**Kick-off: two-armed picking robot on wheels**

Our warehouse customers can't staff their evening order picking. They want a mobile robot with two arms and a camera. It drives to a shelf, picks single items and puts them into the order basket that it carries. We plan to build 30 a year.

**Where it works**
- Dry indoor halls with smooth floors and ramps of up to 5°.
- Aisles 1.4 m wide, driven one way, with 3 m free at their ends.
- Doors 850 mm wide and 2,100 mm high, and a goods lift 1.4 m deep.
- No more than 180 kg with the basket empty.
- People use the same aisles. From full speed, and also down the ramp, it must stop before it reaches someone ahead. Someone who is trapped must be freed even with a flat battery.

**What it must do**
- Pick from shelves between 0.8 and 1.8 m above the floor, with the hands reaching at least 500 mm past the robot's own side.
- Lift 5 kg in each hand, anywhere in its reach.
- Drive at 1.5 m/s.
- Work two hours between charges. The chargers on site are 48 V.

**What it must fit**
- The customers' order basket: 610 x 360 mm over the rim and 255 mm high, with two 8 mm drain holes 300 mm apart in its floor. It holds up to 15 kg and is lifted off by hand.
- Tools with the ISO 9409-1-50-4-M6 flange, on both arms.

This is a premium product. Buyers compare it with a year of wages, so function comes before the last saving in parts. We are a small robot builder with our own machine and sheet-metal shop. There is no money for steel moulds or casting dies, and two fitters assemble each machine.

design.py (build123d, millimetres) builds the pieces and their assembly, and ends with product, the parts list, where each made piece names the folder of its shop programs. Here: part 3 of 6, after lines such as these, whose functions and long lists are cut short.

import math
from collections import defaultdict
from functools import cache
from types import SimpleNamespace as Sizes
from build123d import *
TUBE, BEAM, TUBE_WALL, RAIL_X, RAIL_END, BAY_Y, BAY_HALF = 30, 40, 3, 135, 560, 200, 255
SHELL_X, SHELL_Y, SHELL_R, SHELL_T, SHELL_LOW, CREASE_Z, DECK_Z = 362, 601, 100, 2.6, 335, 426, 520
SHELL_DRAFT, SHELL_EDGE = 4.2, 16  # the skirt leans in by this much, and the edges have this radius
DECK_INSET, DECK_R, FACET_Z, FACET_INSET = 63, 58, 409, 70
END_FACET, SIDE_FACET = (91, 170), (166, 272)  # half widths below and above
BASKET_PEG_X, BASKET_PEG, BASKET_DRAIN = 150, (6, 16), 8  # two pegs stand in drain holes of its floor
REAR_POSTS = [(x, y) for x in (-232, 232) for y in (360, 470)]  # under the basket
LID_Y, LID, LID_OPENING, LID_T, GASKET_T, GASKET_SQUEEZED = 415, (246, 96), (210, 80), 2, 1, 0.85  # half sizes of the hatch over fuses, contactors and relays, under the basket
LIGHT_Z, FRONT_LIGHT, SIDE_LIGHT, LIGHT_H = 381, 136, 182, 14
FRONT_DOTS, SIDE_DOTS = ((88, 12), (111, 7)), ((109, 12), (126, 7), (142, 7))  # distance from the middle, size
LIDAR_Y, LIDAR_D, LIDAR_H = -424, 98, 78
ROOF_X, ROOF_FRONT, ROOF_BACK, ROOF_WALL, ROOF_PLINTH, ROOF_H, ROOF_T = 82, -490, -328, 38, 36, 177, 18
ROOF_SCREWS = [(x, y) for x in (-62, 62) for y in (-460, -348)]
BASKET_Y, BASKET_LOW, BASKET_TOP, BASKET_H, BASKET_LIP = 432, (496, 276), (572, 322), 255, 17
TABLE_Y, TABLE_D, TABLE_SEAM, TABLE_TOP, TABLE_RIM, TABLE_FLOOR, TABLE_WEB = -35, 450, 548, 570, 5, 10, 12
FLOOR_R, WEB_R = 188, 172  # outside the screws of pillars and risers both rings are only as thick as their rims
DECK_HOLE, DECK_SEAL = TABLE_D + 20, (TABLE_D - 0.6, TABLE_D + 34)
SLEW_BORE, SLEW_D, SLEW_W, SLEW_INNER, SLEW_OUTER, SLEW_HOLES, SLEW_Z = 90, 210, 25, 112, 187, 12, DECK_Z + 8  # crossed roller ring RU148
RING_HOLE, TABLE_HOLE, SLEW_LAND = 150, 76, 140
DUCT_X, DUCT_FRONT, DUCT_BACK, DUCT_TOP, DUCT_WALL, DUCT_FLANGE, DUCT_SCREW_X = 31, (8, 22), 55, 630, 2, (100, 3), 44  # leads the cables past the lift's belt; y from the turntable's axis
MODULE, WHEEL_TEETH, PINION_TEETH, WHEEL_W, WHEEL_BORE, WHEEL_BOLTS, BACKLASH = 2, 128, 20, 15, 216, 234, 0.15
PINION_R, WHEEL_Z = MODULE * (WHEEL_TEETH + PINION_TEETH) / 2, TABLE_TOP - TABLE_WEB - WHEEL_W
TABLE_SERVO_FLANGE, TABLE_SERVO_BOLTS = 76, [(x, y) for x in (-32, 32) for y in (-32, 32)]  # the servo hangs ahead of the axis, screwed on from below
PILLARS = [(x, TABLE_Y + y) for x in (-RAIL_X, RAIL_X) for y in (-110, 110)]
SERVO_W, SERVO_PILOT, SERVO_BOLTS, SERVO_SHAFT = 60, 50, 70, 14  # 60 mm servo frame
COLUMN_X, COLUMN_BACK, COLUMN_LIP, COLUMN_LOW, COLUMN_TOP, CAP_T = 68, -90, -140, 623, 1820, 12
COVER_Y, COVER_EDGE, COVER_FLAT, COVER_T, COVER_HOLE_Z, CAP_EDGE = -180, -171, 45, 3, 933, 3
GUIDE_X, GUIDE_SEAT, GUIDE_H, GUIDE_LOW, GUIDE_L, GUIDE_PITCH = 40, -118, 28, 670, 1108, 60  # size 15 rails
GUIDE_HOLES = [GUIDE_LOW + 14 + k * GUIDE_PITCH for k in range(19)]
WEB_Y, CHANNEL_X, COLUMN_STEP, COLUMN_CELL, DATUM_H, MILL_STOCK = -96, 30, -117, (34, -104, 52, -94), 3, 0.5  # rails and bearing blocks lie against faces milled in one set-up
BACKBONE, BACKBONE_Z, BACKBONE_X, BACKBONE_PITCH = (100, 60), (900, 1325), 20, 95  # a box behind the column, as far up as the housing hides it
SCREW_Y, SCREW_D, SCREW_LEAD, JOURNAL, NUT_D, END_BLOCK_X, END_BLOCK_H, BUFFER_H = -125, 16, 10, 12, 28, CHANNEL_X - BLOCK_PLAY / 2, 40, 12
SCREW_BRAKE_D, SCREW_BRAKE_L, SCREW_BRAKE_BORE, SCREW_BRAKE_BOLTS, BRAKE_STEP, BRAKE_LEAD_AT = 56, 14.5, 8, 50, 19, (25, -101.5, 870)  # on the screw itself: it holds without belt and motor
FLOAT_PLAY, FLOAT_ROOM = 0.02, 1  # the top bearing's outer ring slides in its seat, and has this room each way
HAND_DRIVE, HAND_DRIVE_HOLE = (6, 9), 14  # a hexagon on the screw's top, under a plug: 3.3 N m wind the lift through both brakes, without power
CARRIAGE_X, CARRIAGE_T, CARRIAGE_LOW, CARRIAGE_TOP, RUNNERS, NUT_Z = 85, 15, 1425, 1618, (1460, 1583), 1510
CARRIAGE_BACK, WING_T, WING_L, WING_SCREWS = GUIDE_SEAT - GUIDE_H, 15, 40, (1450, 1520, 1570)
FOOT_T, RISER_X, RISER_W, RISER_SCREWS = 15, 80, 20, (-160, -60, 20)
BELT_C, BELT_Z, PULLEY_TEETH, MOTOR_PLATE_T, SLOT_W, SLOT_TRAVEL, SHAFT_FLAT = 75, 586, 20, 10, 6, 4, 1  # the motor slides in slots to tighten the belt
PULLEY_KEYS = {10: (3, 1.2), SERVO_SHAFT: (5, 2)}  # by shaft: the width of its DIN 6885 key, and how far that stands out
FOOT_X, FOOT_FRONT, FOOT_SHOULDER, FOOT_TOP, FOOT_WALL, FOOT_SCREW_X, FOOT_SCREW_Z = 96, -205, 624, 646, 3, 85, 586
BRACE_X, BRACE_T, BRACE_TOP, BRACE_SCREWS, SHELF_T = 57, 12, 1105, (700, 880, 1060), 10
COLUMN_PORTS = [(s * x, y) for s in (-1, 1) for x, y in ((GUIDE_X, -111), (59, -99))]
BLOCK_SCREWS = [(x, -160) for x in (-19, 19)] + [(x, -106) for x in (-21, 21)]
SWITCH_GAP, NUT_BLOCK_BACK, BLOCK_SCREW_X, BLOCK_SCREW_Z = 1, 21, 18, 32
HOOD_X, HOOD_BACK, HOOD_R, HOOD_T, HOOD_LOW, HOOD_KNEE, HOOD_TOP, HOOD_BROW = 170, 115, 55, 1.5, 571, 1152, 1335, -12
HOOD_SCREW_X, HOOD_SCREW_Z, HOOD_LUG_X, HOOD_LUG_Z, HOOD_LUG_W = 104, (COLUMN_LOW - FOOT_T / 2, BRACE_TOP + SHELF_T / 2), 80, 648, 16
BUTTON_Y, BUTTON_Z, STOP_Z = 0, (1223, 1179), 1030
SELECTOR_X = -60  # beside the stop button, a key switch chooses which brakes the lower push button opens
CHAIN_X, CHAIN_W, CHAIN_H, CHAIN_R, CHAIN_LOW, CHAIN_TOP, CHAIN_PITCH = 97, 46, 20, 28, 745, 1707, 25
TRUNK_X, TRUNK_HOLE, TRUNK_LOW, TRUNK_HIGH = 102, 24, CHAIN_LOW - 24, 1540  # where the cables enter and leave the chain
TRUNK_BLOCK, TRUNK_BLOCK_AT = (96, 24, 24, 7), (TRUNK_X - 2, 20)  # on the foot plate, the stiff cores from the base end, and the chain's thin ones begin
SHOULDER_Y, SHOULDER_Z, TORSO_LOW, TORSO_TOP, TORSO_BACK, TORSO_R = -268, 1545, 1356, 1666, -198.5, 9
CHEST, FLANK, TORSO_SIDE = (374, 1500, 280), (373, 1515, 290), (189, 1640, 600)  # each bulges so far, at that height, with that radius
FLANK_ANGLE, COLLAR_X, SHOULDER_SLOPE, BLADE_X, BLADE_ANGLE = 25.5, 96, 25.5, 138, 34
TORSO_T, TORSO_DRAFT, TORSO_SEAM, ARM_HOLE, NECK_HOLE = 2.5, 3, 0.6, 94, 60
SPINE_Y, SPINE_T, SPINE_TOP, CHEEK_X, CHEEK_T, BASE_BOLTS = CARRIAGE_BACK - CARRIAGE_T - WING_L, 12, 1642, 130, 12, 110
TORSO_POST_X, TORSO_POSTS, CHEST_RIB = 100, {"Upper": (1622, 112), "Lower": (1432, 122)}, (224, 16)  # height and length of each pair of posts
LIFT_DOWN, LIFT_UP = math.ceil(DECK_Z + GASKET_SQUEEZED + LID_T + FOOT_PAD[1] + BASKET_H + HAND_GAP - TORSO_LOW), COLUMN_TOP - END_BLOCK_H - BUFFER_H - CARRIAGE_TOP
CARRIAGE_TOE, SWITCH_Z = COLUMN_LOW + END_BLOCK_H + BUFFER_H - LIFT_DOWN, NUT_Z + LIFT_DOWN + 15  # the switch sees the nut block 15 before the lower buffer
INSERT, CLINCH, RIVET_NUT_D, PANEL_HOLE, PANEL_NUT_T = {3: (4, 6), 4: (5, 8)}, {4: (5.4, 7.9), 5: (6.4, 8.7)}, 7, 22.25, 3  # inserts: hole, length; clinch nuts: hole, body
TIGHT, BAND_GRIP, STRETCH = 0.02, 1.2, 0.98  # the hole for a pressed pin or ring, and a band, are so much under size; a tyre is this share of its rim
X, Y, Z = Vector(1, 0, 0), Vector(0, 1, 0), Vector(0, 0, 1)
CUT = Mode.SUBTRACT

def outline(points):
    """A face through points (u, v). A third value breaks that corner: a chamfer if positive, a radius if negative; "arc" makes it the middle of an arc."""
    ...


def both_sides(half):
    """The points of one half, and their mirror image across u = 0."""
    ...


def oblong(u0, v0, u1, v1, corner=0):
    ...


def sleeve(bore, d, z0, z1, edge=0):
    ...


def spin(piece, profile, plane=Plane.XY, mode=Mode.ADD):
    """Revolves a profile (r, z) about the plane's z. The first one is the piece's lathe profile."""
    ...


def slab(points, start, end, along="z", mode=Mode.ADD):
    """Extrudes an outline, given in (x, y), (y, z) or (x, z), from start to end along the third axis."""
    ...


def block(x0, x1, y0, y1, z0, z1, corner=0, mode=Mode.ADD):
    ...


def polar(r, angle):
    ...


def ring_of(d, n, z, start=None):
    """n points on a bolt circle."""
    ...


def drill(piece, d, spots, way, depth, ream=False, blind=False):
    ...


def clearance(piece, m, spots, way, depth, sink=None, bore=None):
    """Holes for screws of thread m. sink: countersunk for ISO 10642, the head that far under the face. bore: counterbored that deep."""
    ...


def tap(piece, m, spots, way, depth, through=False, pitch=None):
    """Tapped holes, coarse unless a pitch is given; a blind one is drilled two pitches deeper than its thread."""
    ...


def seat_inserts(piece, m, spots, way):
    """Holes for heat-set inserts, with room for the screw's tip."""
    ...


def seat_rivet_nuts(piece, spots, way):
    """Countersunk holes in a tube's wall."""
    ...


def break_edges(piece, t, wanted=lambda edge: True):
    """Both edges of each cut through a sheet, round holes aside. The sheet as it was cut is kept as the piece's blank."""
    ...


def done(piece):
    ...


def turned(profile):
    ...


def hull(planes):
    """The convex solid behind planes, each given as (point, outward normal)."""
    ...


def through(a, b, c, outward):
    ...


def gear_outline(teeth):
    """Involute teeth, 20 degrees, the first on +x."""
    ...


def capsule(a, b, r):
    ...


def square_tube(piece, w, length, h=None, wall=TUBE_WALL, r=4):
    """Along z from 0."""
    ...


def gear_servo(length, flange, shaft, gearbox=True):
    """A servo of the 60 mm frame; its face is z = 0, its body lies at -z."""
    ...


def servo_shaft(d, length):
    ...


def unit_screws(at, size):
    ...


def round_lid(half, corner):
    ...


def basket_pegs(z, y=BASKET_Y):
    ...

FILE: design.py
# ================================================================ shell, lights, lidar, basket
def shell_body(wall):
    """The shell's outside, or with a wall the room under it: a faceted core, grown by the edge radius."""
    r, draft, lean = SHELL_EDGE, SHELL_DRAFT / (CREASE_Z - SHELL_LOW), (DECK_INSET - SHELL_DRAFT) / (DECK_Z - CREASE_Z)
    skirt, chamfer = r * math.hypot(1, draft), r * math.hypot(1, lean)
    crease = CREASE_Z - (chamfer - skirt) / (lean - draft)
    level = lambda inset, corner, z: (Plane.XY.offset(z) * outline(oblong(inset - SHELL_X, inset - SHELL_Y, SHELL_X - inset, SHELL_Y - inset, -corner))).outer_wire()
    upright = [level(inset, SHELL_R - inset, z) for z in (SHELL_LOW - 5, crease) for inset in [skirt + draft * (z - SHELL_LOW)]]
    core = Solid.make_loft([*upright, level(DECK_INSET + chamfer - r * lean, DECK_R - r, DECK_Z - r)], ruled=True)
    for out, reach, (low, high) in ((Y, SHELL_Y, END_FACET), (-Y, SHELL_Y, END_FACET), (X, SHELL_X, SIDE_FACET), (-X, SHELL_X, SIDE_FACET)):
        at = lambda u, inset, z: Z.cross(out) * u + out * (reach - inset) + Z * z
        facet = through(at(-low, SHELL_DRAFT, FACET_Z), at(low, SHELL_DRAFT, FACET_Z), at(0, FACET_INSET, DECK_Z), -out)
        flanks = [through(at(s * low, SHELL_DRAFT, FACET_Z), at(s * high, FACET_INSET, DECK_Z), at(s * (low + 24), SHELL_DRAFT, CREASE_Z), -out) for s in (-1, 1)]
        core -= hull([(point + normal * r, normal) for point, normal in (facet, *flanks)])
    return core.solid().offset_3d([], r - wall, kind=Kind.ARC).split(Plane.XY.offset(SHELL_LOW), keep=Keep.TOP)


def skirt_plane(out):
    """On the skirt at the height of the lights; z looks out."""
    lean = SHELL_DRAFT / (CREASE_Z - SHELL_LOW)
    return Plane(out * ((SHELL_X if out.X else SHELL_Y) - lean * (LIGHT_Z - SHELL_LOW)) + Z * LIGHT_Z, x_dir=Z.cross(out), z_dir=out + Z * lean)


LIGHTS = [(-Y, FRONT_DOTS), (X, SIDE_DOTS), (-X, SIDE_DOTS)]


def make_base_shell():
    with BuildPart() as shell:
        add(shell_body(0))
        add(shell_body(SHELL_T), mode=CUT)
        spin(shell, sleeve(0, DECK_HOLE, DECK_Z - 10, DECK_Z + 1), Plane((0, TABLE_Y, 0)), CUT)
        slab(round_lid(LID_OPENING, 15), DECK_Z - 10, DECK_Z + 1, mode=CUT)
        clearance(shell, 4, [(x, y, DECK_Z) for x, y in ROOF_SCREWS], -Z, SHELL_T + 0.5)
        clearance(shell, 5, [(x, y, DECK_Z) for x, y in REAR_POSTS], -Z, SHELL_T + 0.5)
        drill(shell, 16, [(0, LIDAR_CABLE_Y, DECK_Z)], -Z, SHELL_T + 0.5)
        for out, dots in LIGHTS:
            plane = skirt_plane(out)
            drill(shell, 4, [plane.from_local_coords((u, 0, 0)) for u in (0, *(s * d for d, _ in dots for s in (-1, 1)))], -plane.z_dir, SHELL_T + 0.5)
    return done(shell)


LIDAR_CABLE_Y = ROOF_BACK - ROOF_WALL / 2


def light(w, h, eye):
    """A flat lens on the skirt, plain or with a sunk square eye; its stem is pushed through the wall and carries the lead."""
    with BuildPart() as lens:
        block(-w / 2, w / 2, -h / 2, h / 2, 0, 1.5, -1.5)
        if eye:
            block(-eye / 2, eye / 2, -eye / 2, eye / 2, 0.7, 1.5, -1, CUT)
        spin(lens, [(0, -5), (2.04, -5, 0.3), (2.04, 0), (0, 0)])
    return lens.part


def make_lidar_roof():
    """On the deck at z = 0."""
    plan = lambda inset: both_sides([(ROOF_X - inset, ROOF_FRONT + inset, 22 - inset / 2), (ROOF_X - inset, ROOF_BACK - inset, 10 - inset / 2)])
    with BuildPart() as roof:
        slab(plan(0), 0, ROOF_H)
        chamfer(roof.faces().sort_by(Axis.Z)[-1].edges(), 1.5)
        slab([(ROOF_FRONT, ROOF_PLINTH), (ROOF_BACK - ROOF_WALL, ROOF_PLINTH, -3), (ROOF_BACK - ROOF_WALL, ROOF_H - ROOF_T, -3), (ROOF_FRONT, ROOF_H - ROOF_T)], -ROOF_X, ROOF_X, "x", CUT)
        slab(plan(3.5), 0, ROOF_PLINTH - 5, mode=CUT)
        block(8 - ROOF_X, ROOF_X - 8, ROOF_BACK - ROOF_WALL + 3.5, ROOF_BACK - 3.5, 0, ROOF_H - 3.5, -3, CUT)
        block(14 - ROOF_X, ROOF_X - 14, ROOF_FRONT + 14, ROOF_BACK - 10, ROOF_H - ROOF_T + 3, ROOF_H - 3.5, -3, CUT)
        for x, y in ROOF_SCREWS:
            block(x - 7 * x / abs(x), (ROOF_X - 2) * x / abs(x), y - 7, y + 7, 0, ROOF_PLINTH - 4)
        seat_inserts(roof, 4, [(x, y, 0) for x, y in ROOF_SCREWS], Z)
        clearance(roof, 4, lidar_screws(ROOF_PLINTH), -Z, 5)
        drill(roof, 14, [(0, ROOF_BACK - ROOF_WALL, ROOF_PLINTH + 11)], Y, 4)
    return done(roof)


def lidar_screws(z, y=LIDAR_Y):
    return [(x, y + v, z) for x, v, _ in ring_of(76, 3, 0, 90)]


def make_lidar_body():
    r = LIDAR_D / 2
    with BuildPart() as body:
        spin(body, [(0, 0), (r, 0, 1), (r, 17), (r - 4, 17), (r - 4, 62), (r, 62), (r, LIDAR_H - 3, -6), (0, LIDAR_H)])
        drill(body, 4, lidar_screws(0, 0), Z, 8)
    return body.part


def make_lidar_window():
    return turned(sleeve(LIDAR_D - 8, LIDAR_D - 1, 17, 62))


def basket_body(grow, low, high, r):
    """The basket's outside between two heights, grown all round."""
    walls = [(out * (a / 2 + grow), out - Z * (b - a) / 2 / BASKET_H) for axis, a, b in zip((X, Y), BASKET_LOW, BASKET_TOP) for out in (axis, -axis)]
    body = hull([*walls, (Z * low, -Z), (Z * high, Z)])
    return body.fillet(r + grow, [edge for edge in body.edges() if abs(edge.tangent_at().Z) > 0.5])


def make_basket():
    (w, d), h = BASKET_TOP, BASKET_H
    slots = lambda middles, rows: [oblong(u - 8.5, z, u + 8.5, z + high, -3) for u in middles for z, high in rows]
    rounded_off = lambda body, face, r: body.fillet(r, body.faces().sort_by(Axis.Z)[face].edges())
    with BuildPart() as basket:
        add(rounded_off(basket_body(0, 0, h, 50), 0, 16))
        add(rounded_off(basket_body(BASKET_LIP + 1, h - 18, h, 50), -1, 6))
        for side in (-1, 1):  # a grip under the rim at each end
            block(side * (w / 2 - 9), side * (w / 2 + BASKET_LIP - 2), -62, 62, h - 50, h - 10, -3)
        add(rounded_off(basket_body(-2.5, 3, h + 1, 50), 0, 13.5), mode=CUT)
        columns, rows = [m + 25 * k for m in (-118, 0, 118) for k in (-1, 0, 1)], [(58 + 37 * k, 32) for k in range(4)]
        slab(slots(columns, rows), -d, 0, "y", CUT)
        slab([*slots(columns, rows[:3]), oblong(-72, h - 66, 72, h - 26, -4)], 0, d, "y", CUT)
        slab(slots([s * (16 + 25 * k) for s in (-1, 1) for k in range(3)], [(60 + 39 * k, 34) for k in range(3)]), -w, w, "x", CUT)
        drill(basket, BASKET_DRAIN, basket_pegs(0, 0), Z, 3)
    return basket.part


# ================================================================ turntable: about its own axis, at its true height
def make_lower_ring():
    r, floor = TABLE_D / 2, DECK_Z + TABLE_FLOOR
    with BuildPart() as ring:
        spin(ring, [(RING_HOLE / 2, DECK_Z), (r, DECK_Z), (r, TABLE_SEAM, 0.4), (r - TABLE_RIM, TABLE_SEAM), (r - TABLE_RIM, DECK_Z + TABLE_RIM), (FLOOR_R, DECK_Z + TABLE_RIM), (FLOOR_R, floor),
                    (SLEW_D / 2 + 0.02, floor), (SLEW_D / 2 + 0.02, SLEW_Z), (RING_HOLE / 2, SLEW_Z)])
        spin(ring, sleeve(0, SERVO_PILOT, DECK_Z, floor), Plane((0, -PINION_R, 0)), CUT)
        tap(ring, 8, ring_of(SLEW_OUTER, SLEW_HOLES, SLEW_Z), -Z, SLEW_Z - DECK_Z, through=True)
        clearance(ring, 8, [(x, y - TABLE_Y, floor) for x, y in PILLARS], -Z, TABLE_FLOOR)
        tap(ring, 5, [(x, y - PINION_R, floor) for x, y in TABLE_SERVO_BOLTS], -Z, TABLE_FLOOR, through=True)
    return done(ring)


def make_upper_ring():
    r, web, seat = TABLE_D / 2, TABLE_TOP - TABLE_WEB, SLEW_Z + SLEW_W
    with BuildPart() as ring:
        spin(ring, [(TABLE_HOLE / 2, TABLE_TOP, 0.4), (r, TABLE_TOP, 0.4), (r, TABLE_SEAM + 1.5), (r - TABLE_RIM, TABLE_SEAM + 1.5), (r - TABLE_RIM, TABLE_TOP - TABLE_RIM), (WEB_R, TABLE_TOP - TABLE_RIM),
                    (WEB_R, web), (WHEEL_BORE / 2 - 0.03, web), (WHEEL_BORE / 2 - 0.03, web - 3),
                    (SLEW_LAND / 2, web - 3), (SLEW_LAND / 2, seat), (SLEW_BORE / 2 - 0.02, seat), (SLEW_BORE / 2 - 0.02, seat - 3), (TABLE_HOLE / 2, seat - 3)])
        clearance(ring, 8, ring_of(SLEW_INNER, SLEW_HOLES, TABLE_TOP), -Z, TABLE_TOP - seat, sink=0)
        tap(ring, 6, ring_of(WHEEL_BOLTS, 6, TABLE_TOP), -Z, TABLE_WEB, through=True)
        tap(ring, 8, [(s * RISER_X, y - TABLE_Y, TABLE_TOP) for s in (-1, 1) for y in RISER_SCREWS], -Z, TABLE_WEB + 3, through=True)
        tap(ring, 4, duct_screws(TABLE_TOP), -Z, 9)
    return done(ring)


def duct_screws(z):
    return [(x, 0, z) for x in (-DUCT_SCREW_X, DUCT_SCREW_X)]


def make_cable_guide():
    """Lines the turntable's bore, and roofs it under the lift's pulley. The cables leave by a duct behind the motor, and are tied to its slots."""
    r, t, (low, high), lid, knee = TABLE_HOLE / 2 - 0.1, DUCT_WALL, DUCT_FRONT, TABLE_TOP + DUCT_FLANGE[1], BELT_Z + 10
    bore, inner = TABLE_HOLE / 2 - 3, DUCT_X - t
    rim = math.sqrt(bore ** 2 - inner ** 2)
    with BuildPart() as guide:
        spin(guide, [(0, lid), (DUCT_FLANGE[0] / 2, lid), (DUCT_FLANGE[0] / 2, TABLE_TOP), (r, TABLE_TOP), (r, SLEW_Z + 14, 0.5), (bore, SLEW_Z + 14, -2), (bore, TABLE_TOP), (0, TABLE_TOP)])
        slab([(low, TABLE_TOP), (low, lid), (high, knee), (high, DUCT_TOP), (DUCT_BACK, DUCT_TOP), (DUCT_BACK, TABLE_TOP)], -DUCT_X, DUCT_X, "x")
        slab([(low + t, lid), (high + t, knee), (high + t, DUCT_TOP), (DUCT_BACK - t, DUCT_TOP), (DUCT_BACK - t, lid)], -inner, inner, "x", CUT)
        slab([(-inner, low + t), (inner, low + t), (inner, rim), (0, bore, "arc"), (-inner, rim)], TABLE_TOP, lid, mode=CUT)
        slab([oblong(x - 1.5, DUCT_TOP - 9, x + 1.5, DUCT_TOP - 3) for x in (-25, -8, 8, 25)], DUCT_BACK - t, DUCT_BACK, "y", CUT)
        clearance(guide, 4, duct_screws(lid), -Z, DUCT_FLANGE[1])
    return done(guide)

def make_slew_outer_ring():
    with BuildPart() as ring:
        spin(ring, [(75.5, 0), (SLEW_D / 2, 0, 1), (SLEW_D / 2, SLEW_W, 1), (75.5, SLEW_W), (75.5, 17), (80, 12.5), (75.5, 8)])
        clearance(ring, 8, ring_of(SLEW_OUTER, SLEW_HOLES, SLEW_W), -Z, SLEW_W, bore=8.6)
    return ring.part


def make_slew_inner_ring():
    """With the rollers."""
    with BuildPart() as ring:
        spin(ring, [(SLEW_BORE / 2, 0, 1), (72, 0), (72, 4.65), (79.85, 12.5), (72, 20.35), (72, SLEW_W), (SLEW_BORE / 2, SLEW_W, 1)])
        drill(ring, 8, ring_of(SLEW_INNER, SLEW_HOLES, SLEW_W), -Z, SLEW_W)
    return ring.part


def make_gear_wheel():
    with BuildPart() as wheel:
        spin(wheel, sleeve(WHEEL_BORE, MODULE * (WHEEL_TEETH + 2), 0, WHEEL_W))
        slab(gear_outline(WHEEL_TEETH), 0, WHEEL_W, mode=Mode.INTERSECT)
        clearance(wheel, 6, ring_of(WHEEL_BOLTS, 6, WHEEL_W), -Z, WHEEL_W)
    return done(wheel)


PINION_Z, PINION_HUB, PINION_L, KEY_W, KEYWAY = DECK_Z + 11, 11, 26, 5, SERVO_SHAFT / 2 + 2.3
KEYWAY_W = KEY_W + 0.07  # DIN 6885, sliding fit D10; the set screw bears on the key and takes up the play


def make_pinion():
    tip = MODULE * (PINION_TEETH + 2) / 2
    with BuildPart() as pinion:
        spin(pinion, [(SERVO_SHAFT / 2, 0), (15, 0, 0.5), (15, PINION_HUB), (tip, PINION_HUB), (tip, PINION_L), (SERVO_SHAFT / 2, PINION_L)])
        extrude(Plane.XY.offset(PINION_HUB) * (outline(oblong(-30, -30, 30, 30)) - outline(gear_outline(PINION_TEETH))), amount=PINION_L, dir=Z, mode=CUT)
        block(0, KEYWAY, -KEYWAY_W / 2, KEYWAY_W / 2, 0, PINION_L, mode=CUT)
        tap(pinion, 5, [(15, 0, 5.5)], -X, 6, through=True)
    return done(pinion)


def make_turntable_servo():
    with BuildPart() as case:
        add(gear_servo(170, TABLE_SERVO_FLANGE, SERVO_SHAFT + 4))
        clearance(case, 5, level(TABLE_SERVO_BOLTS, 0), -Z, 8)
    return case.part


def make_turntable_servo_shaft():
    """With its key."""
    seat = PINION_Z - DECK_Z
    with BuildPart() as shaft:
        spin(shaft, servo_shaft(SERVO_SHAFT + 4, seat))
        spin(shaft, sleeve(0, SERVO_SHAFT - 0.03, seat - 1, seat + PINION_L - 1, 0.5))
        block(0, SERVO_SHAFT / 2 + 2, 0.02 - KEY_W / 2, KEY_W / 2 - 0.02, seat + 1, seat + 23)
    return shaft.part


# ================================================================ lift: some pieces drawn at their place
DATUM_X = GUIDE_X - 7.5
BLOCK_HEIGHTS = (COLUMN_LOW + BLOCK_SCREW_Z, COLUMN_TOP - BLOCK_SCREW_Z)
BACKBONE_SCREWS = [(x, z) for x in (-BACKBONE_X, BACKBONE_X) for z in range(BACKBONE_Z[0] + 20, BACKBONE_Z[1], BACKBONE_PITCH)]


def column_section():
    """As extruded, with stock on the rails' seats and shoulders and in the channel."""
    seat, side, crest = GUIDE_SEAT - MILL_STOCK, CHANNEL_X - MILL_STOCK, GUIDE_SEAT - DATUM_H
    return both_sides([(COLUMN_X, COLUMN_BACK, 2), (COLUMN_X, -112), (COLUMN_X - 1.2, -113.5), (COLUMN_X - 1.2, -115.5), (COLUMN_X, -117), (COLUMN_X, COLUMN_LIP, 1), (COLUMN_X - 4, COLUMN_LIP, 1),
                       (COLUMN_X - 4, COLUMN_STEP), (GUIDE_X + 10, COLUMN_STEP), (GUIDE_X + 10, seat), (DATUM_X + MILL_STOCK, seat), (DATUM_X + MILL_STOCK, crest), (side, crest), (side, WEB_Y - MILL_STOCK, 2)])


def column_cells():
    """Each side of the section is a closed box."""
    x0, y0, x1, y1 = COLUMN_CELL
    return [oblong(s * x0, y0, s * x1, y1, 2) for s in (-1, 1)]


def block_seats():
    """The channel's milled ends, as (x, z)."""
    return [oblong(-CHANNEL_X, end - way * 20, CHANNEL_X, end + way * (END_BLOCK_H + 10), -9) for end, way in ((COLUMN_LOW, 1), (COLUMN_TOP, -1))]


def make_column():
    with BuildPart() as column:
        slab(column_section(), COLUMN_LOW, COLUMN_TOP)
        slab(column_cells() + [oblong(s * DATUM_X, GUIDE_SEAT - DATUM_H, s * (GUIDE_X + 10), GUIDE_SEAT) for s in (-1, 1)], COLUMN_LOW, COLUMN_TOP, mode=CUT)
        slab(block_seats(), GUIDE_SEAT - DATUM_H, WEB_Y, "y", CUT)
        tap(column, 4, [(x, GUIDE_SEAT, z) for x in (-GUIDE_X, GUIDE_X) for z in GUIDE_HOLES], Y, 9)
        web = COLUMN_BACK - WEB_Y
        clearance(column, 6, [(x, COLUMN_STEP, z) for x in (-BRACE_X, BRACE_X) for z in BRACE_SCREWS], Y, COLUMN_BACK - COLUMN_STEP, bore=9)
        clearance(column, 5, [(x, WEB_Y - MILL_STOCK, z) for x, z in BACKBONE_SCREWS], Y, web + MILL_STOCK)
        clearance(column, 5, [(x, COLUMN_BACK, z) for x in (-BLOCK_SCREW_X, BLOCK_SCREW_X) for z in BLOCK_HEIGHTS], -Y, web, sink=0)
        tap(column, 8, [(0, WEB_Y - MILL_STOCK, SWITCH_Z)], Y, web + MILL_STOCK, through=True, pitch=1)
        drill(column, 6, [(BRAKE_LEAD_AT[0] - 1, WEB_Y - MILL_STOCK, BRAKE_LEAD_AT[2])], Y, web + MILL_STOCK)
        tap(column, 6, [(x, y, COLUMN_LOW) for x, y in COLUMN_PORTS], Z, 18)
        tap(column, 6, [(x, y, COLUMN_TOP) for x, y in COLUMN_PORTS], -Z, 16)
    return done(column)


def make_backbone():
    (w, d), (low, top) = BACKBONE, BACKBONE_Z
    with BuildPart() as tube:
        square_tube(tube, w, top - low, d)
        seat_rivet_nuts(tube, [(x, -d / 2, z - low) for x, z in BACKBONE_SCREWS], Y)
        for side in (-1, 1):  # for the switch, and a socket wrench on its nut
            drill(tube, 20, [(0, side * d / 2, SWITCH_Z - low)], Y * -side, TUBE_WALL)
    return done(tube)


def cover_section():
    return both_sides([(COVER_FLAT, COVER_Y), (COLUMN_X, COVER_EDGE, 0.6), (COLUMN_X, COVER_EDGE + 5, 0.5), (COLUMN_X - COVER_T, COVER_EDGE + 5, 0.5), (COLUMN_X - COVER_T, COVER_EDGE + 2), (COVER_FLAT - 0.6, COVER_Y + COVER_T)])


COVER_SCREWS = [(x, z) for x in (-23, 23) for z in BLOCK_HEIGHTS]


def make_column_cover():
    with BuildPart() as cover:
        slab(cover_section(), COLUMN_LOW + 0.5, COLUMN_TOP - 0.5)
        clearance(cover, 3, [(x, COVER_Y, z) for x, z in COVER_SCREWS], Y, COVER_T, sink=0)
        facet = Vector(COVER_FLAT - COLUMN_X, COVER_EDGE - COVER_Y)
        drill(cover, 5, [Vector(-COVER_FLAT, COVER_Y, COVER_HOLE_Z) + facet * 0.4], facet.normalized().cross(Z), COVER_T + 0.5)
    return done(cover)


def make_guide_rail():
    """Along z from its lower end; its seat is y = 0."""
    with BuildPart() as rail:
        slab(both_sides([(7.5, 0), (7.5, -4.5), (5.5, -6.5), (5.5, -9), (7.5, -11), (7.5, -15, 1)]), 0, GUIDE_L)
        clearance(rail, 4, [(0, -15, z - GUIDE_LOW) for z in GUIDE_HOLES], Y, 15, bore=5.3)
    return rail.part


RUNNER_SCREWS = [(x, -GUIDE_H, z) for x in (-13, 13) for z in (-13, 13)]


def make_guide_runner():
    with BuildPart() as runner:
        block(-17, 17, -GUIDE_H, -4.3, -19.7, 19.7)
        block(-16.5, 16.5, 0.6 - GUIDE_H, -4.3, -30.7, 30.7)
        slab(both_sides([(7.55, 0), (7.55, -4.55), (5.55, -6.55), (5.55, -8.95), (7.55, -10.95), (7.55, -15.05)]), -31, 31, mode=CUT)
        drill(runner, 4, RUNNER_SCREWS, Y, 6)
    return runner.part


THRUST_D, THRUST_W, BUFFER_Y = 28, 16, CARRIAGE_BACK - 9
LOCK_NUT_Z, SCREW_END = COLUMN_LOW - 8, BELT_Z - 10
SCREW_BRAKE_Z = COLUMN_TOP - BRAKE_STEP
TOP_BEARING_Z, SCREW_KEY_Z = SCREW_BRAKE_Z - FLOAT_ROOM - 8, (BELT_Z - 2, BELT_Z + 18)


def screw_key(play=0):
    w, (low, top) = PULLEY_KEYS[10][0], SCREW_KEY_Z
    return capsule((0, low + w / 2), (0, top - w / 2), w / 2 + play)


def make_ball_screw():
    """Its lower end has a keyseat for the pulley, its upper one a flat for the brake and the hand drive's hexagon."""
    r, low, stub, top, (w, out) = SCREW_D / 2, COLUMN_LOW + THRUST_W, SCREW_BRAKE_BORE / 2, SCREW_BRAKE_Z + SCREW_BRAKE_L, PULLEY_KEYS[10]
    with BuildPart() as screw:
        spin(screw, [(0, SCREW_END), (5, SCREW_END, 0.5), (5, LOCK_NUT_Z - 5), (JOURNAL / 2, LOCK_NUT_Z - 5, 0.5), (JOURNAL / 2, low), (r, low), (r, TOP_BEARING_Z), (JOURNAL / 2, TOP_BEARING_Z),
                     (JOURNAL / 2, SCREW_BRAKE_Z - 0.5, 0.5), (stub, SCREW_BRAKE_Z - 0.5), (stub, top, 0.5), (0, top)])
        slab(screw_key(-TIGHT / 2), 5 + out - w, r, "x", CUT)
        block(stub - SHAFT_FLAT, r, -r, r, SCREW_BRAKE_Z, top, mode=CUT)
        slab([polar(HAND_DRIVE[0] / math.sqrt(3), 30 + 60 * k) for k in range(6)], top, top + HAND_DRIVE[1])
    return screw.part


def make_screw_key():
    w, out = PULLEY_KEYS[10]
    with BuildPart() as key:
        slab(screw_key(), 5 + out - w, 5 + out, "x")
    return key.part


def screw_brake_bolts(z):
    return ring_of(SCREW_BRAKE_BOLTS, 3, z, 90)


def make_screw_brake_body():
    with BuildPart() as brake:
        spin(brake, [(8.5, 0), (SCREW_BRAKE_D / 2, 0), (SCREW_BRAKE_D / 2, SCREW_BRAKE_L, 0.5), (8.5, SCREW_BRAKE_L), (8.5, 4.1), (21.2, 4.1), (21.2, 1.9), (8.5, 1.9)])
        clearance(brake, 3, screw_brake_bolts(SCREW_BRAKE_L), -Z, SCREW_BRAKE_L)
    return brake.part


def make_screw_brake_disc():
    bore = SCREW_BRAKE_BORE / 2 + 0.02
    with BuildPart() as disc:
        spin(disc, [(bore, 0.5), (8, 0.5), (8, 2), (21, 2), (21, 4), (8, 4), (8, 12), (bore, 12)])
        block(bore - SHAFT_FLAT, 6, -4, 4, 0.5, 12)
    return disc.part


def make_ball_nut():
    with BuildPart() as nut:
        spin(nut, [(8.05, -10), (24, -10), (24, 0), (NUT_D / 2 - 0.02, 0), (NUT_D / 2 - 0.02, 47, 0.5), (8.05, 47)])
        block(-30, 30, -20, 20, -10, 47, mode=Mode.INTERSECT)
        clearance(nut, 5, ring_of(38, 4, 0), -Z, 10)
    return nut.part


NUT_BLOCK_SCREWS = [(x, z) for x in (-17, 17) for z in (22, 34)]


def make_nut_block():
    face = CARRIAGE_BACK - SCREW_Y
    with BuildPart() as block_:
        block(-22.5, 22.5, face, NUT_BLOCK_BACK, 0, 40)
        drill(block_, NUT_D, [(0, 0, 0)], Z, 40, ream=True)
        tap(block_, 5, ring_of(38, 4, 0), Z, 12)
        tap(block_, 5, [(x, face, z) for x, z in NUT_BLOCK_SCREWS], Y, 12)
    return done(block_)


def bearing_block(piece, d, top, seat):
    """On the screw's axis, z from the column's end. Its sides and back fit the milled channel; the bearing's seat reaches from top to seat."""
    front, back, r = COVER_Y + COVER_T - SCREW_Y, WEB_Y - SCREW_Y, d / 2
    block(-END_BLOCK_X, END_BLOCK_X, front, back, 0, END_BLOCK_H)
    drill(piece, 24, [(0, 0, END_BLOCK_H)], -Z, END_BLOCK_H - seat + 1)
    spin(piece, [(0, top), (r + 0.5, top), (r, top + 0.5), (r, seat), (0, seat)], mode=CUT)
    tap(piece, 5, [(x, back, BLOCK_SCREW_Z) for x in (-BLOCK_SCREW_X, BLOCK_SCREW_X)], -Y, 11)
    tap(piece, 3, [(x, front, BLOCK_SCREW_Z) for x, _ in COVER_SCREWS[::2]], Y, 8)
    tap(piece, 4, [(0, BUFFER_Y - SCREW_Y, END_BLOCK_H)], -Z, 9)


def make_end_block():
    """Stands on the foot plate, and holds the thrust bearing."""
    with BuildPart() as block_:
        bearing_block(block_, THRUST_D - TIGHT, 0, THRUST_W)
        tap(block_, 5, [(x, y - SCREW_Y, 0) for x, y in BLOCK_SCREWS], Z, 12)
    return done(block_)


BRAKE_ROOM = SCREW_BRAKE_D / 2 + 2


def make_top_block():
    """Upside down. The brake sits in its step; the post in front of that bears on the top cap."""
    with BuildPart() as block_:
        bearing_block(block_, THRUST_D + FLOAT_PLAY, BRAKE_STEP, COLUMN_TOP - TOP_BEARING_Z + FLOAT_ROOM)
        block(-CHANNEL_X, CHANNEL_X, -BRAKE_ROOM, BRAKE_ROOM, 0, BRAKE_STEP, mode=CUT)
        tap(block_, 3, screw_brake_bolts(BRAKE_STEP), Z, 7)
        drill(block_, 4.5, [(-BRAKE_LEAD_AT[0], BRAKE_LEAD_AT[1] - SCREW_Y, END_BLOCK_H)], -Z, END_BLOCK_H - BRAKE_STEP)
    return done(block_)


def make_buffer():
    return turned([(0, -8), (2, -8), (2, 0), (7.5, 0), (7.5, BUFFER_H, -2), (0, BUFFER_H)])


def make_lock_nut():
    with BuildPart() as nut:
        spin(nut, [(JOURNAL / 2, 0), (11, 0, 0.5), (11, 7), (8.5, 8), (JOURNAL / 2, 8)])
        for angle in (0, 90):
            slab([[polar(9, a - 11), polar(12, a - 9), polar(12, a + 9), polar(9, a + 11)] for a in (angle, angle + 180)], 0, 8, mode=CUT)
    return nut.part


PULLEY_R = PULLEY_TEETH * 5 / 2 / math.pi  # HTD 5M, at the pitch line


def pulley(bore, flange):
    """The belt's middle is z = 0; the set screw bears on the key. Pulleys and belt are drawn without their teeth"""
    r, (w, out) = PULLEY_R - 0.57, PULLEY_KEYS[bore]
    with BuildPart() as wheel:
        spin(wheel, [(bore / 2, -10), (r, -10), (r, 10), (13, 10), (13, 18), (bore / 2, 18)])
        for z in (-10, 8.5) if flange else ():
            spin(wheel, sleeve(2 * r - 2, flange, z, z + 1.5))
        block(0, bore / 2 + out + 0.2, -w / 2 - 0.02, w / 2 + 0.02, -10, 18, mode=CUT)
        drill(wheel, 4, [(13, 0, 14)], -X, 13 - bore / 2 - out)
    return wheel.part


def make_belt():
    with BuildPart() as belt:
        slab(capsule((0, 0), (0, BELT_C), PULLEY_R + 1.17), -7.5, 7.5)
        slab(capsule((0, 0), (0, BELT_C), PULLEY_R - 0.57), -7.5, 7.5, mode=CUT)
    return belt.part


def make_lift_servo():
    with BuildPart() as case:
        add(gear_servo(155, SERVO_W + 2, SERVO_SHAFT, gearbox=False))
        for x, y, _ in ring_of(SERVO_BOLTS, 4, 0):
            spin(case, sleeve(0, 11, -155, -8), Plane((x, y, 0)), CUT)
        clearance(case, 5, ring_of(SERVO_BOLTS, 4, 0), -Z, 8)
    return case.part


def make_lift_servo_shaft():
    """With its key."""
    w, out = PULLEY_KEYS[SERVO_SHAFT]
    with BuildPart() as shaft:
        spin(shaft, servo_shaft(SERVO_SHAFT, 30))
        block(-SERVO_SHAFT / 2 - out, 0, -w / 2, w / 2, 5, 27)
    return shaft.part


MOTOR_Y, FOOT_LOW = SCREW_Y + BELT_C, COLUMN_LOW - FOOT_T
MOTOR_CLAMPS, CABLE_WAY = [(x, 46) for x in (-16, 16)], (33, 30)  # the clamps lie between the braces, where a hand has room; the window for motor and cables is so wide and goes back so far
HOOD_INSIDE = (COLUMN_BACK + HOOD_T, HOOD_BACK - 2 * HOOD_T)
HOOD_LUGS = [(x, HOOD_INSIDE[0] + HOOD_LUG_W / 2) for x in (-HOOD_LUG_X, HOOD_LUG_X)]
BRACE_FOOT, BRACE_HEAD = [(x, y) for x in (-BRACE_X, BRACE_X) for y in (-70, 35)], [(x, y) for x in (-BRACE_X, BRACE_X) for y in (-70, 0)]


def hood_screws(piece, z):
    tap(piece, 4, [(x, HOOD_INSIDE[0], z) for x in (-HOOD_SCREW_X, HOOD_SCREW_X)], Y, 10)
    tap(piece, 4, [(x, HOOD_INSIDE[1], z) for x in (-HOOD_SCREW_X, HOOD_SCREW_X)], -Y, 10)


def trunk_block_screws(z):
    return [(x, y, z) for y, x in unit_screws(TRUNK_BLOCK_AT[::-1], TRUNK_BLOCK)]


def make_foot_plate():
    side = RISER_X + RISER_W / 2
    with BuildPart() as plate:
        slab(both_sides([(side, COVER_Y - 2, -5), (side, HOOD_INSIDE[0], -3), (114, HOOD_INSIDE[0], -3), (114, HOOD_INSIDE[1], -3)]), FOOT_LOW, COLUMN_LOW)
        slab([oblong(-CABLE_WAY[0], MOTOR_Y - 32 - SLOT_TRAVEL, *CABLE_WAY, -4), oblong(-85, 62, 85, 96, -14)], FOOT_LOW, COLUMN_LOW, mode=CUT)
        spin(plate, sleeve(0, 24, FOOT_LOW, COLUMN_LOW), Plane((0, SCREW_Y, 0)), CUT)
        on_top = lambda spots: [(x, y, COLUMN_LOW) for x, y in spots]
        clearance(plate, 6, on_top(COLUMN_PORTS + BRACE_FOOT), -Z, FOOT_T)
        clearance(plate, 5, on_top(BLOCK_SCREWS), -Z, FOOT_T)
        clearance(plate, 8, on_top((s * RISER_X, y) for s in (-1, 1) for y in RISER_SCREWS), -Z, FOOT_T, sink=0)
        drill(plate, SLOT_W, on_top(MOTOR_CLAMPS), -Z, FOOT_T)
        slab([capsule((x, y - SLOT_TRAVEL), (x, y + SLOT_TRAVEL), SLOT_W / 2) for x, y in MOTOR_CLAMPS], FOOT_LOW, COLUMN_LOW, mode=CUT)
        clearance(plate, 5, [(x, y, FOOT_LOW) for x, y in HOOD_LUGS], Z, FOOT_T, sink=0)
        tap(plate, 4, trunk_block_screws(COLUMN_LOW), -Z, 9)
        hood_screws(plate, HOOD_SCREW_Z[0])
    return done(plate)


def make_hood_lug():
    """Stands on the foot plate, behind the screw in the rear housing's front"""
    h, z = HOOD_LUG_W / 2, HOOD_LUG_Z - COLUMN_LOW
    with BuildPart() as lug:
        block(-h, h, -h, h, 0, z + h)
        tap(lug, 5, [(0, 0, 0)], Z, 11)
        tap(lug, 4, [(0, -h, z)], Y, 10)
    return done(lug)


def make_motor_plate():
    """About the motor's axis. Its top, z = 0, is clamped under the foot plate at the rear; the belt's pull presses its front up."""
    with BuildPart() as plate:
        block(-48, 48, -32, MOTOR_CLAMPS[0][1] + 12 - MOTOR_Y, -MOTOR_PLATE_T, 0, -4)
        block(-CABLE_WAY[0], CABLE_WAY[0], 32, CABLE_WAY[1] - MOTOR_Y, -MOTOR_PLATE_T, 0, -4, CUT)
        spin(plate, sleeve(0, SERVO_PILOT + 0.3, -MOTOR_PLATE_T, 0), mode=CUT)
        tap(plate, 5, ring_of(SERVO_BOLTS, 4, 0) + [(x, y - MOTOR_Y, 0) for x, y in MOTOR_CLAMPS], -Z, MOTOR_PLATE_T, through=True)
    return done(plate)


def make_riser():
    front = FOOT_FRONT + FOOT_WALL
    with BuildPart() as bar:
        block(-RISER_W / 2, RISER_W / 2, front, RISER_SCREWS[-1] + 15, TABLE_TOP, FOOT_LOW)
        clearance(bar, 8, [(0, y, FOOT_LOW) for y in RISER_SCREWS], -Z, FOOT_LOW - TABLE_TOP)
        tap(bar, 3, [(s * (FOOT_SCREW_X - RISER_X), front, FOOT_SCREW_Z) for s in (-1, 1)], Y, 8)
    return done(bar)


HOOD_UNITS = {"Computer": (-1, (190, 120, 60, 6)), "Lift drive": (1, (190, 80, 40, 6))}  # side, size and sockets
HOOD_UNIT_AT = (-20, 850)


def hood_unit_screws():
    return [(HOOD_UNIT_AT[0], z) for z, _ in unit_screws((HOOD_UNIT_AT[1], 0), HOOD_UNITS["Computer"][1])]


def make_brace():
    with BuildPart() as brace:
        slab([(COLUMN_BACK, COLUMN_LOW), (52, COLUMN_LOW, -3), (16, BRACE_TOP, -3), (COLUMN_BACK, BRACE_TOP)], -BRACE_T / 2, BRACE_T / 2, "x")
        slab([oblong(-58, z0, y1, z1, -14) for z0, z1, y1 in ((655, 730, 18), (768, 932, 6), (970, 1075, -4))], -BRACE_T / 2, BRACE_T / 2, "x", CUT)
        tap(brace, 6, [(0, COLUMN_BACK, z) for z in BRACE_SCREWS], Y, 14)
        tap(brace, 6, [(0, y, COLUMN_LOW) for x, y in BRACE_FOOT if x > 0], Z, 18)
        tap(brace, 5, [(0, y, BRACE_TOP) for x, y in BRACE_HEAD if x > 0], -Z, 12)
        tap(brace, 4, [(BRACE_T / 2, y, z) for y, z in hood_unit_screws()], -X, BRACE_T, through=True)
    return done(brace)


def make_shelf():
    with BuildPart() as shelf:
        block(-114, 114, *HOOD_INSIDE, BRACE_TOP, BRACE_TOP + SHELF_T, -3)
        slab([oblong(-BACKBONE[0] / 2 - 0.5, COLUMN_BACK - 10, BACKBONE[0] / 2 + 0.5, COLUMN_BACK + BACKBONE[1] + 4, -4), oblong(-90, 28, 90, 94, -14)], BRACE_TOP, BRACE_TOP + SHELF_T, mode=CUT)
        clearance(shelf, 5, [(x, y, BRACE_TOP + SHELF_T) for x, y in BRACE_HEAD], -Z, SHELF_T)
        hood_screws(shelf, HOOD_SCREW_Z[1])
    return done(shelf)


def make_top_cap():
    with BuildPart() as cap:
        slab([(COLUMN_X + 1, COLUMN_BACK + 1, -5), (-COLUMN_X - 1, COLUMN_BACK + 1, -5), (-COLUMN_X - 1, COVER_EDGE - 2), (0, COVER_Y - 5, "arc"), (COLUMN_X + 1, COVER_EDGE - 2)], COLUMN_TOP, COLUMN_TOP + CAP_T)
        fillet(cap.edges().filter_by(Axis.Z).group_by(Axis.Y)[0], 5)
        chamfer(cap.faces().sort_by(Axis.Z)[-1].edges(), CAP_EDGE)
        clearance(cap, 6, [(x, y, COLUMN_TOP + CAP_T) for x, y in COLUMN_PORTS], -Z, CAP_T, sink=0)
        drill(cap, HAND_DRIVE_HOLE, [(0, SCREW_Y, COLUMN_TOP + CAP_T)], -Z, CAP_T)
    return done(cap)


def make_foot_cover():
    def body(wall):
        level = lambda x, front, z: Plane.XY.offset(z) * outline(both_sides([(x - wall, front + wall, 2.5 if wall else 6), (x - wall, COLUMN_BACK - 1)]))
        return [level(FOOT_X, FOOT_FRONT, TABLE_TOP + 1), level(FOOT_X, FOOT_FRONT, FOOT_SHOULDER), level(COLUMN_X + 7, COVER_Y - 7, FOOT_TOP - wall)]
    with BuildPart() as cover:
        loft(body(0), ruled=True)
        loft(body(FOOT_WALL), ruled=True, mode=CUT)
        slab(both_sides([(COVER_FLAT, COVER_Y - 0.6), (COLUMN_X + 0.6, COVER_EDGE - 0.4), (COLUMN_X + 0.6, COLUMN_BACK)]), FOOT_SHOULDER, FOOT_TOP, mode=CUT)
        clearance(cover, 3, [(x, FOOT_FRONT, FOOT_SCREW_Z) for x in (-FOOT_SCREW_X, FOOT_SCREW_X)], Y, FOOT_WALL, sink=0)
    return done(cover)


def make_proximity_switch():
    """Its face is z = 0. The gap is set by its thread, and kept by its nut."""
    nut = COLUMN_BACK - SCREW_Y - NUT_BLOCK_BACK - SWITCH_GAP
    with BuildPart() as switch:
        spin(switch, [(0, 0), (4, 0), (4, 30, 0.5), (0, 30)])
        slab([polar(7.5, 60 * k) for k in range(6)], nut, nut + 4)
    return switch.part


WING_X, CARRIAGE_FRONT, CHAIN_LUG = CARRIAGE_X - WING_T / 2, CARRIAGE_BACK - CARRIAGE_T, (1590, 1606)


def runner_screws():
    return [(gx + x, gz + z) for gx in (-GUIDE_X, GUIDE_X) for gz in RUNNERS for x, _, z in RUNNER_SCREWS]


def make_carriage():
    """Its toe meets the lower buffer while the torso is still a hand's gap above the basket's rim."""
    with BuildPart() as plate:
        slab(both_sides([(12, CARRIAGE_TOE, -3), (20, CARRIAGE_LOW, -10), (CARRIAGE_X, CARRIAGE_LOW, -3), (CARRIAGE_X, CARRIAGE_TOP, -3)]), CARRIAGE_FRONT, CARRIAGE_BACK, "y")
        clearance(plate, 4, [(x, CARRIAGE_FRONT, z) for x, z in runner_screws()], Y, CARRIAGE_T)
        clearance(plate, 5, [(x, CARRIAGE_FRONT, NUT_Z + z) for x, z in NUT_BLOCK_SCREWS], Y, CARRIAGE_T)
        tap(plate, 6, [(x, CARRIAGE_FRONT, z) for x in (-WING_X, WING_X) for z in WING_SCREWS], Y, CARRIAGE_T, through=True)
        tap(plate, 4, [(CARRIAGE_X, CARRIAGE_FRONT + CARRIAGE_T / 2, z) for z in CHAIN_LUG], -X, 10)
    return done(plate)


def make_wing():
    """Reaches past the column's cover to the torso."""
    with BuildPart() as bar:
        block(-WING_T / 2, WING_T / 2, SPINE_Y, CARRIAGE_FRONT, WING_SCREWS[0] - 12, WING_SCREWS[-1] + 12)
        clearance(bar, 6, [(0, SPINE_Y, z) for z in WING_SCREWS], Y, WING_L)
    return done(bar)


CHAIN_BACK, CHAIN_KNEE, CHAIN_END = COLUMN_BACK - CHAIN_H / 2 - 3, CHAIN_LOW - LIFT_DOWN, CARRIAGE_TOP + 6
CHAIN_FRONT, CHAIN_FOOT = CHAIN_BACK - 2 * CHAIN_R, [(CHAIN_X + x, CHAIN_LOW - 48) for x in (-14, 10)]


def chain_strand(y, low, high, w, h):
    """Side plates and cross bars."""
    for x in (CHAIN_X - w / 2, CHAIN_X + w / 2 - 2):
        block(x, x + 2, y - h / 2, y + h / 2, low, high)
    slab([oblong(y + s * (h / 2 - 1.2), z, y + s * h / 2, z + 15) for z in range(int(low), int(high) - 14, CHAIN_PITCH) for s in (-1, 1)], CHAIN_X - w / 2 + 2, CHAIN_X + w / 2 - 2, "x")


def make_chain_strand():
    """The length of the cable chain that always lies on the rear housing, with its bracket."""
    with BuildPart() as chain:
        chain_strand(CHAIN_BACK, CHAIN_LOW, CHAIN_KNEE + 20, CHAIN_W, CHAIN_H)
        block(CHAIN_X - CHAIN_W / 2, CHAIN_X + CHAIN_W / 2, COLUMN_BACK - 4, COLUMN_BACK, CHAIN_LOW - 58, CHAIN_LOW + 4)
        clearance(chain, 4, [(x, COLUMN_BACK - 4, z) for x, z in CHAIN_FOOT], Y, 4)
        drill(chain, TRUNK_HOLE, [(TRUNK_X, COLUMN_BACK - 4, TRUNK_LOW)], Y, 4)
    return chain.part


def make_chain_loop():
    """The length that rolls, with the carriage's bracket."""
    w, h, y = CHAIN_W - 4.4, CHAIN_H / 2 - 1.4, CHAIN_BACK - CHAIN_R
    arch = lambda r, way: [(y + way * r, CHAIN_TOP), (y, CHAIN_TOP + r, "arc"), (y - way * r, CHAIN_TOP)]
    bars = [[(y + u, CHAIN_TOP + v) for u, v in (polar(CHAIN_R + h - 0.1, a - 14), polar(CHAIN_R + h - 0.1, a + 14), polar(CHAIN_R + h - 2, a + 14), polar(CHAIN_R + h - 2, a - 14))] for a in range(18, 180, 36)]
    with BuildPart() as chain:
        chain_strand(CHAIN_BACK, CHAIN_KNEE, CHAIN_TOP, w, 2 * h)
        chain_strand(CHAIN_FRONT, CHAIN_END, CHAIN_TOP, w, 2 * h)
        for x in (CHAIN_X - w / 2, CHAIN_X + w / 2 - 2):
            slab([*arch(CHAIN_R + h, 1), *arch(CHAIN_R - h, -1)], x, x + 2, "x")
        slab(bars, CHAIN_X - w / 2 + 2, CHAIN_X + w / 2 - 2, "x")
        block(CARRIAGE_X, CARRIAGE_X + 3, CARRIAGE_FRONT, CARRIAGE_BACK, CHAIN_LUG[0] - 7, CHAIN_END)
        block(CHAIN_X - w / 2, CARRIAGE_X + 3, CHAIN_FRONT - h, CHAIN_FRONT + h, CHAIN_END - 3, CHAIN_END + 4)
        clearance(chain, 4, [(CARRIAGE_X + 3, CARRIAGE_FRONT + CARRIAGE_T / 2, z) for z in CHAIN_LUG], -X, 3)
    return chain.part


# ================================================================ rear housing
HOOD_BEND, HOOD_SLOPE = 3, math.degrees(math.atan2(HOOD_BACK - HOOD_BROW, HOOD_TOP - HOOD_KNEE))


def hood_side(side):
    x, t, back = HOOD_X, HOOD_T, HOOD_BACK - HOOD_T
    section = [(64, COLUMN_BACK), (x, COLUMN_BACK, -HOOD_R), (x, back, -HOOD_BEND - t), (90, back), (90, back - t), (x - t, back - t, -HOOD_BEND), (x - t, COLUMN_BACK + t, t - HOOD_R), (64, COLUMN_BACK + t)]
    turn = lambda points: [(side * u, *rest) for u, *rest in points]
    with BuildPart() as wall:
        slab(turn(section), HOOD_LOW, HOOD_TOP - t - 0.3)
        run = math.tan(math.radians(HOOD_SLOPE))
        slab([(HOOD_BROW - 3, HOOD_TOP), (back - 12, HOOD_TOP - (back - 9 - HOOD_BROW) / run), (back - 12, HOOD_KNEE - 2), (HOOD_BACK, HOOD_KNEE - 2), (HOOD_BACK, HOOD_TOP)], -x, x, "x", CUT)
        slab(turn([(0, HOOD_LOW), (93, HOOD_LOW), (93, COLUMN_LOW + 2, -3), (0, COLUMN_LOW + 2)]), COLUMN_BACK, COLUMN_BACK + t, "y", CUT)
        clearance(wall, 4, [(side * HOOD_LUG_X, COLUMN_BACK, HOOD_LUG_Z), *[(side * HOOD_SCREW_X, COLUMN_BACK, z) for z in HOOD_SCREW_Z]], Y, t)
        clearance(wall, 4, [(side * HOOD_SCREW_X, back, z) for z in HOOD_SCREW_Z], -Y, t)
        if side > 0:
            drill(wall, PANEL_HOLE, [(x, BUTTON_Y, z) for z in BUTTON_Z], -X, t)
            drill(wall, TRUNK_HOLE + 1, [(TRUNK_X, COLUMN_BACK, TRUNK_LOW)], Y, t)
            drill(wall, CLINCH[4][0], [(u, COLUMN_BACK, z) for u, z in CHAIN_FOOT], Y, t)
        break_edges(wall, t)
    return done(wall)


def make_left_hood_side():
    return hood_side(1)


def make_right_hood_side():
    return hood_side(-1)


def make_hood_back():
    """Back, slope and top in one sheet."""
    t, r = HOOD_T, HOOD_BEND
    knee, brow = (t * math.tan(math.radians(a / 2)) for a in (HOOD_SLOPE, 90 - HOOD_SLOPE))
    with BuildPart() as back:
        slab([(HOOD_BACK, HOOD_LOW), (HOOD_BACK, HOOD_KNEE, -r - t), (HOOD_BROW, HOOD_TOP, -r - t), (COLUMN_BACK + 0.5, HOOD_TOP), (COLUMN_BACK + 0.5, HOOD_TOP - t), (HOOD_BROW - brow, HOOD_TOP - t, -r),
              (HOOD_BACK - t, HOOD_KNEE - knee, -r), (HOOD_BACK - t, HOOD_LOW)], -HOOD_X, HOOD_X, "x")
        slab(both_sides([(HOOD_X, COLUMN_BACK + 0.5, -HOOD_R), (HOOD_X, HOOD_BACK + 1)]), HOOD_LOW, HOOD_TOP, mode=Mode.INTERSECT)
        slab([capsule((-60, z), (60, z), 3) for z in (*range(680, 760, 14), *range(900, 980, 14))], HOOD_BACK - t, HOOD_BACK, "y", CUT)  # vents
        clearance(back, 4, [(x, HOOD_BACK, z) for x in (-HOOD_SCREW_X, HOOD_SCREW_X) for z in HOOD_SCREW_Z], -Y, t)
        drill(back, PANEL_HOLE, [(x, HOOD_BACK, STOP_Z) for x in (0, SELECTOR_X)], -Y, t)
        break_edges(back, t)
    return done(back)


def make_push_button():
    """The panel's face is z = 0."""
    return turned([(0, -36), (9, -36), (9, -24), (11, -24), (11, 0), (14, 0), (14, 9, 1), (11, 9), (11, 7), (10, 7), (10, 10, 1), (0, 10)])


def make_key_switch():
    with BuildPart() as switch:
        add(make_push_button())
        block(-1, 1, -4, 4, 2, 10, mode=CUT)
    return switch.part


def make_stop_button():
    return turned([(0, -48), (10.5, -48), (10.5, -20), (11, -20), (11, 0), (14.5, 0), (14.5, 12, 1), (9, 12), (9, 20), (20, 20), (20, 30, -6), (0, 33)])


def make_charging_socket():
    with BuildPart() as socket:
        spin(socket, [(0, -36), (9, -36), (9, -24), (11, -24), (11, 0), (14, 0), (14, 3, 1), (9.5, 3), (9.5, -8), (8, -8), (8, 1), (0, 1)])
        drill(socket, 2.5, ring_of(9, 3, 1), -Z, 10)
    return socket.part


def make_panel_nut():
    with BuildPart() as nut:
        slab([polar(25 / math.sqrt(3), 60 * k) for k in range(6)], 0, PANEL_NUT_T)
        drill(nut, 22, [(0, 0, 0)], Z, PANEL_NUT_T)
    return nut.part

# ================================================================ torso and head
@cache
def torso_body(half, wall):
    """The outside of the front (-1) or rear (1) half; with a wall, the room in it. All sides lean in from the parting, for the forming tool."""
    lean, parting = math.tan(math.radians(TORSO_DRAFT)), Y * SHOULDER_Y
    rim = [(Z * TORSO_TOP, Z), (Z * TORSO_LOW, -Z), *[(Vector(s * COLLAR_X, 0, TORSO_TOP), Z.rotate(Axis.Y, s * SHOULDER_SLOPE)) for s in (-1, 1)]]
    faces = [(at + parting, (out + Y * half * lean).normalized()) for at, out in rim] + [(Vector(s * BLADE_X, TORSO_BACK), Y.rotate(Axis.Z, -s * BLADE_ANGLE)) for s in (-1, 1)]
    body = hull([(at - out * wall, out) for at, out in (*faces, (Y * TORSO_BACK, Y), (parting - Y * half * 20, Y * -half))])
    reach, height, r = TORSO_SIDE
    for s in (-1, 1):
        side = Solid.make_cylinder(r - wall, 600, Plane((s * (reach - r), SHOULDER_Y - 300, height), x_dir=X * -s, z_dir=Y))
        body &= side.rotate(Axis((s * reach, SHOULDER_Y, 0), Z), s * half * TORSO_DRAFT)
    for (reach, height, r), angle in ((CHEST, 0), (FLANK, FLANK_ANGLE), (FLANK, -FLANK_ANGLE)) if half < 0 else ():
        body &= Solid.make_cylinder(r - wall, 1200, Plane((-600, r - reach, height), x_dir=Y, z_dir=X)).rotate(Axis.Z, angle)
    body = body.solid().fillet(TORSO_R - wall, [edge for edge in body.edges() if (edge.center().Y - SHOULDER_Y) * half > -15])
    return body.split(Plane(parting, z_dir=Y * half).offset(TORSO_SEAM / 2), keep=Keep.TOP)


def wing_slots():
    return [oblong(x - 10, WING_SCREWS[0] - 16, x + 10, WING_SCREWS[-1] + 16, -6.5) for x in (-WING_X, WING_X)]


def post_spots(y):
    return [(x, y, z) for x in (-TORSO_POST_X, TORSO_POST_X) for z, _ in TORSO_POSTS.values()]
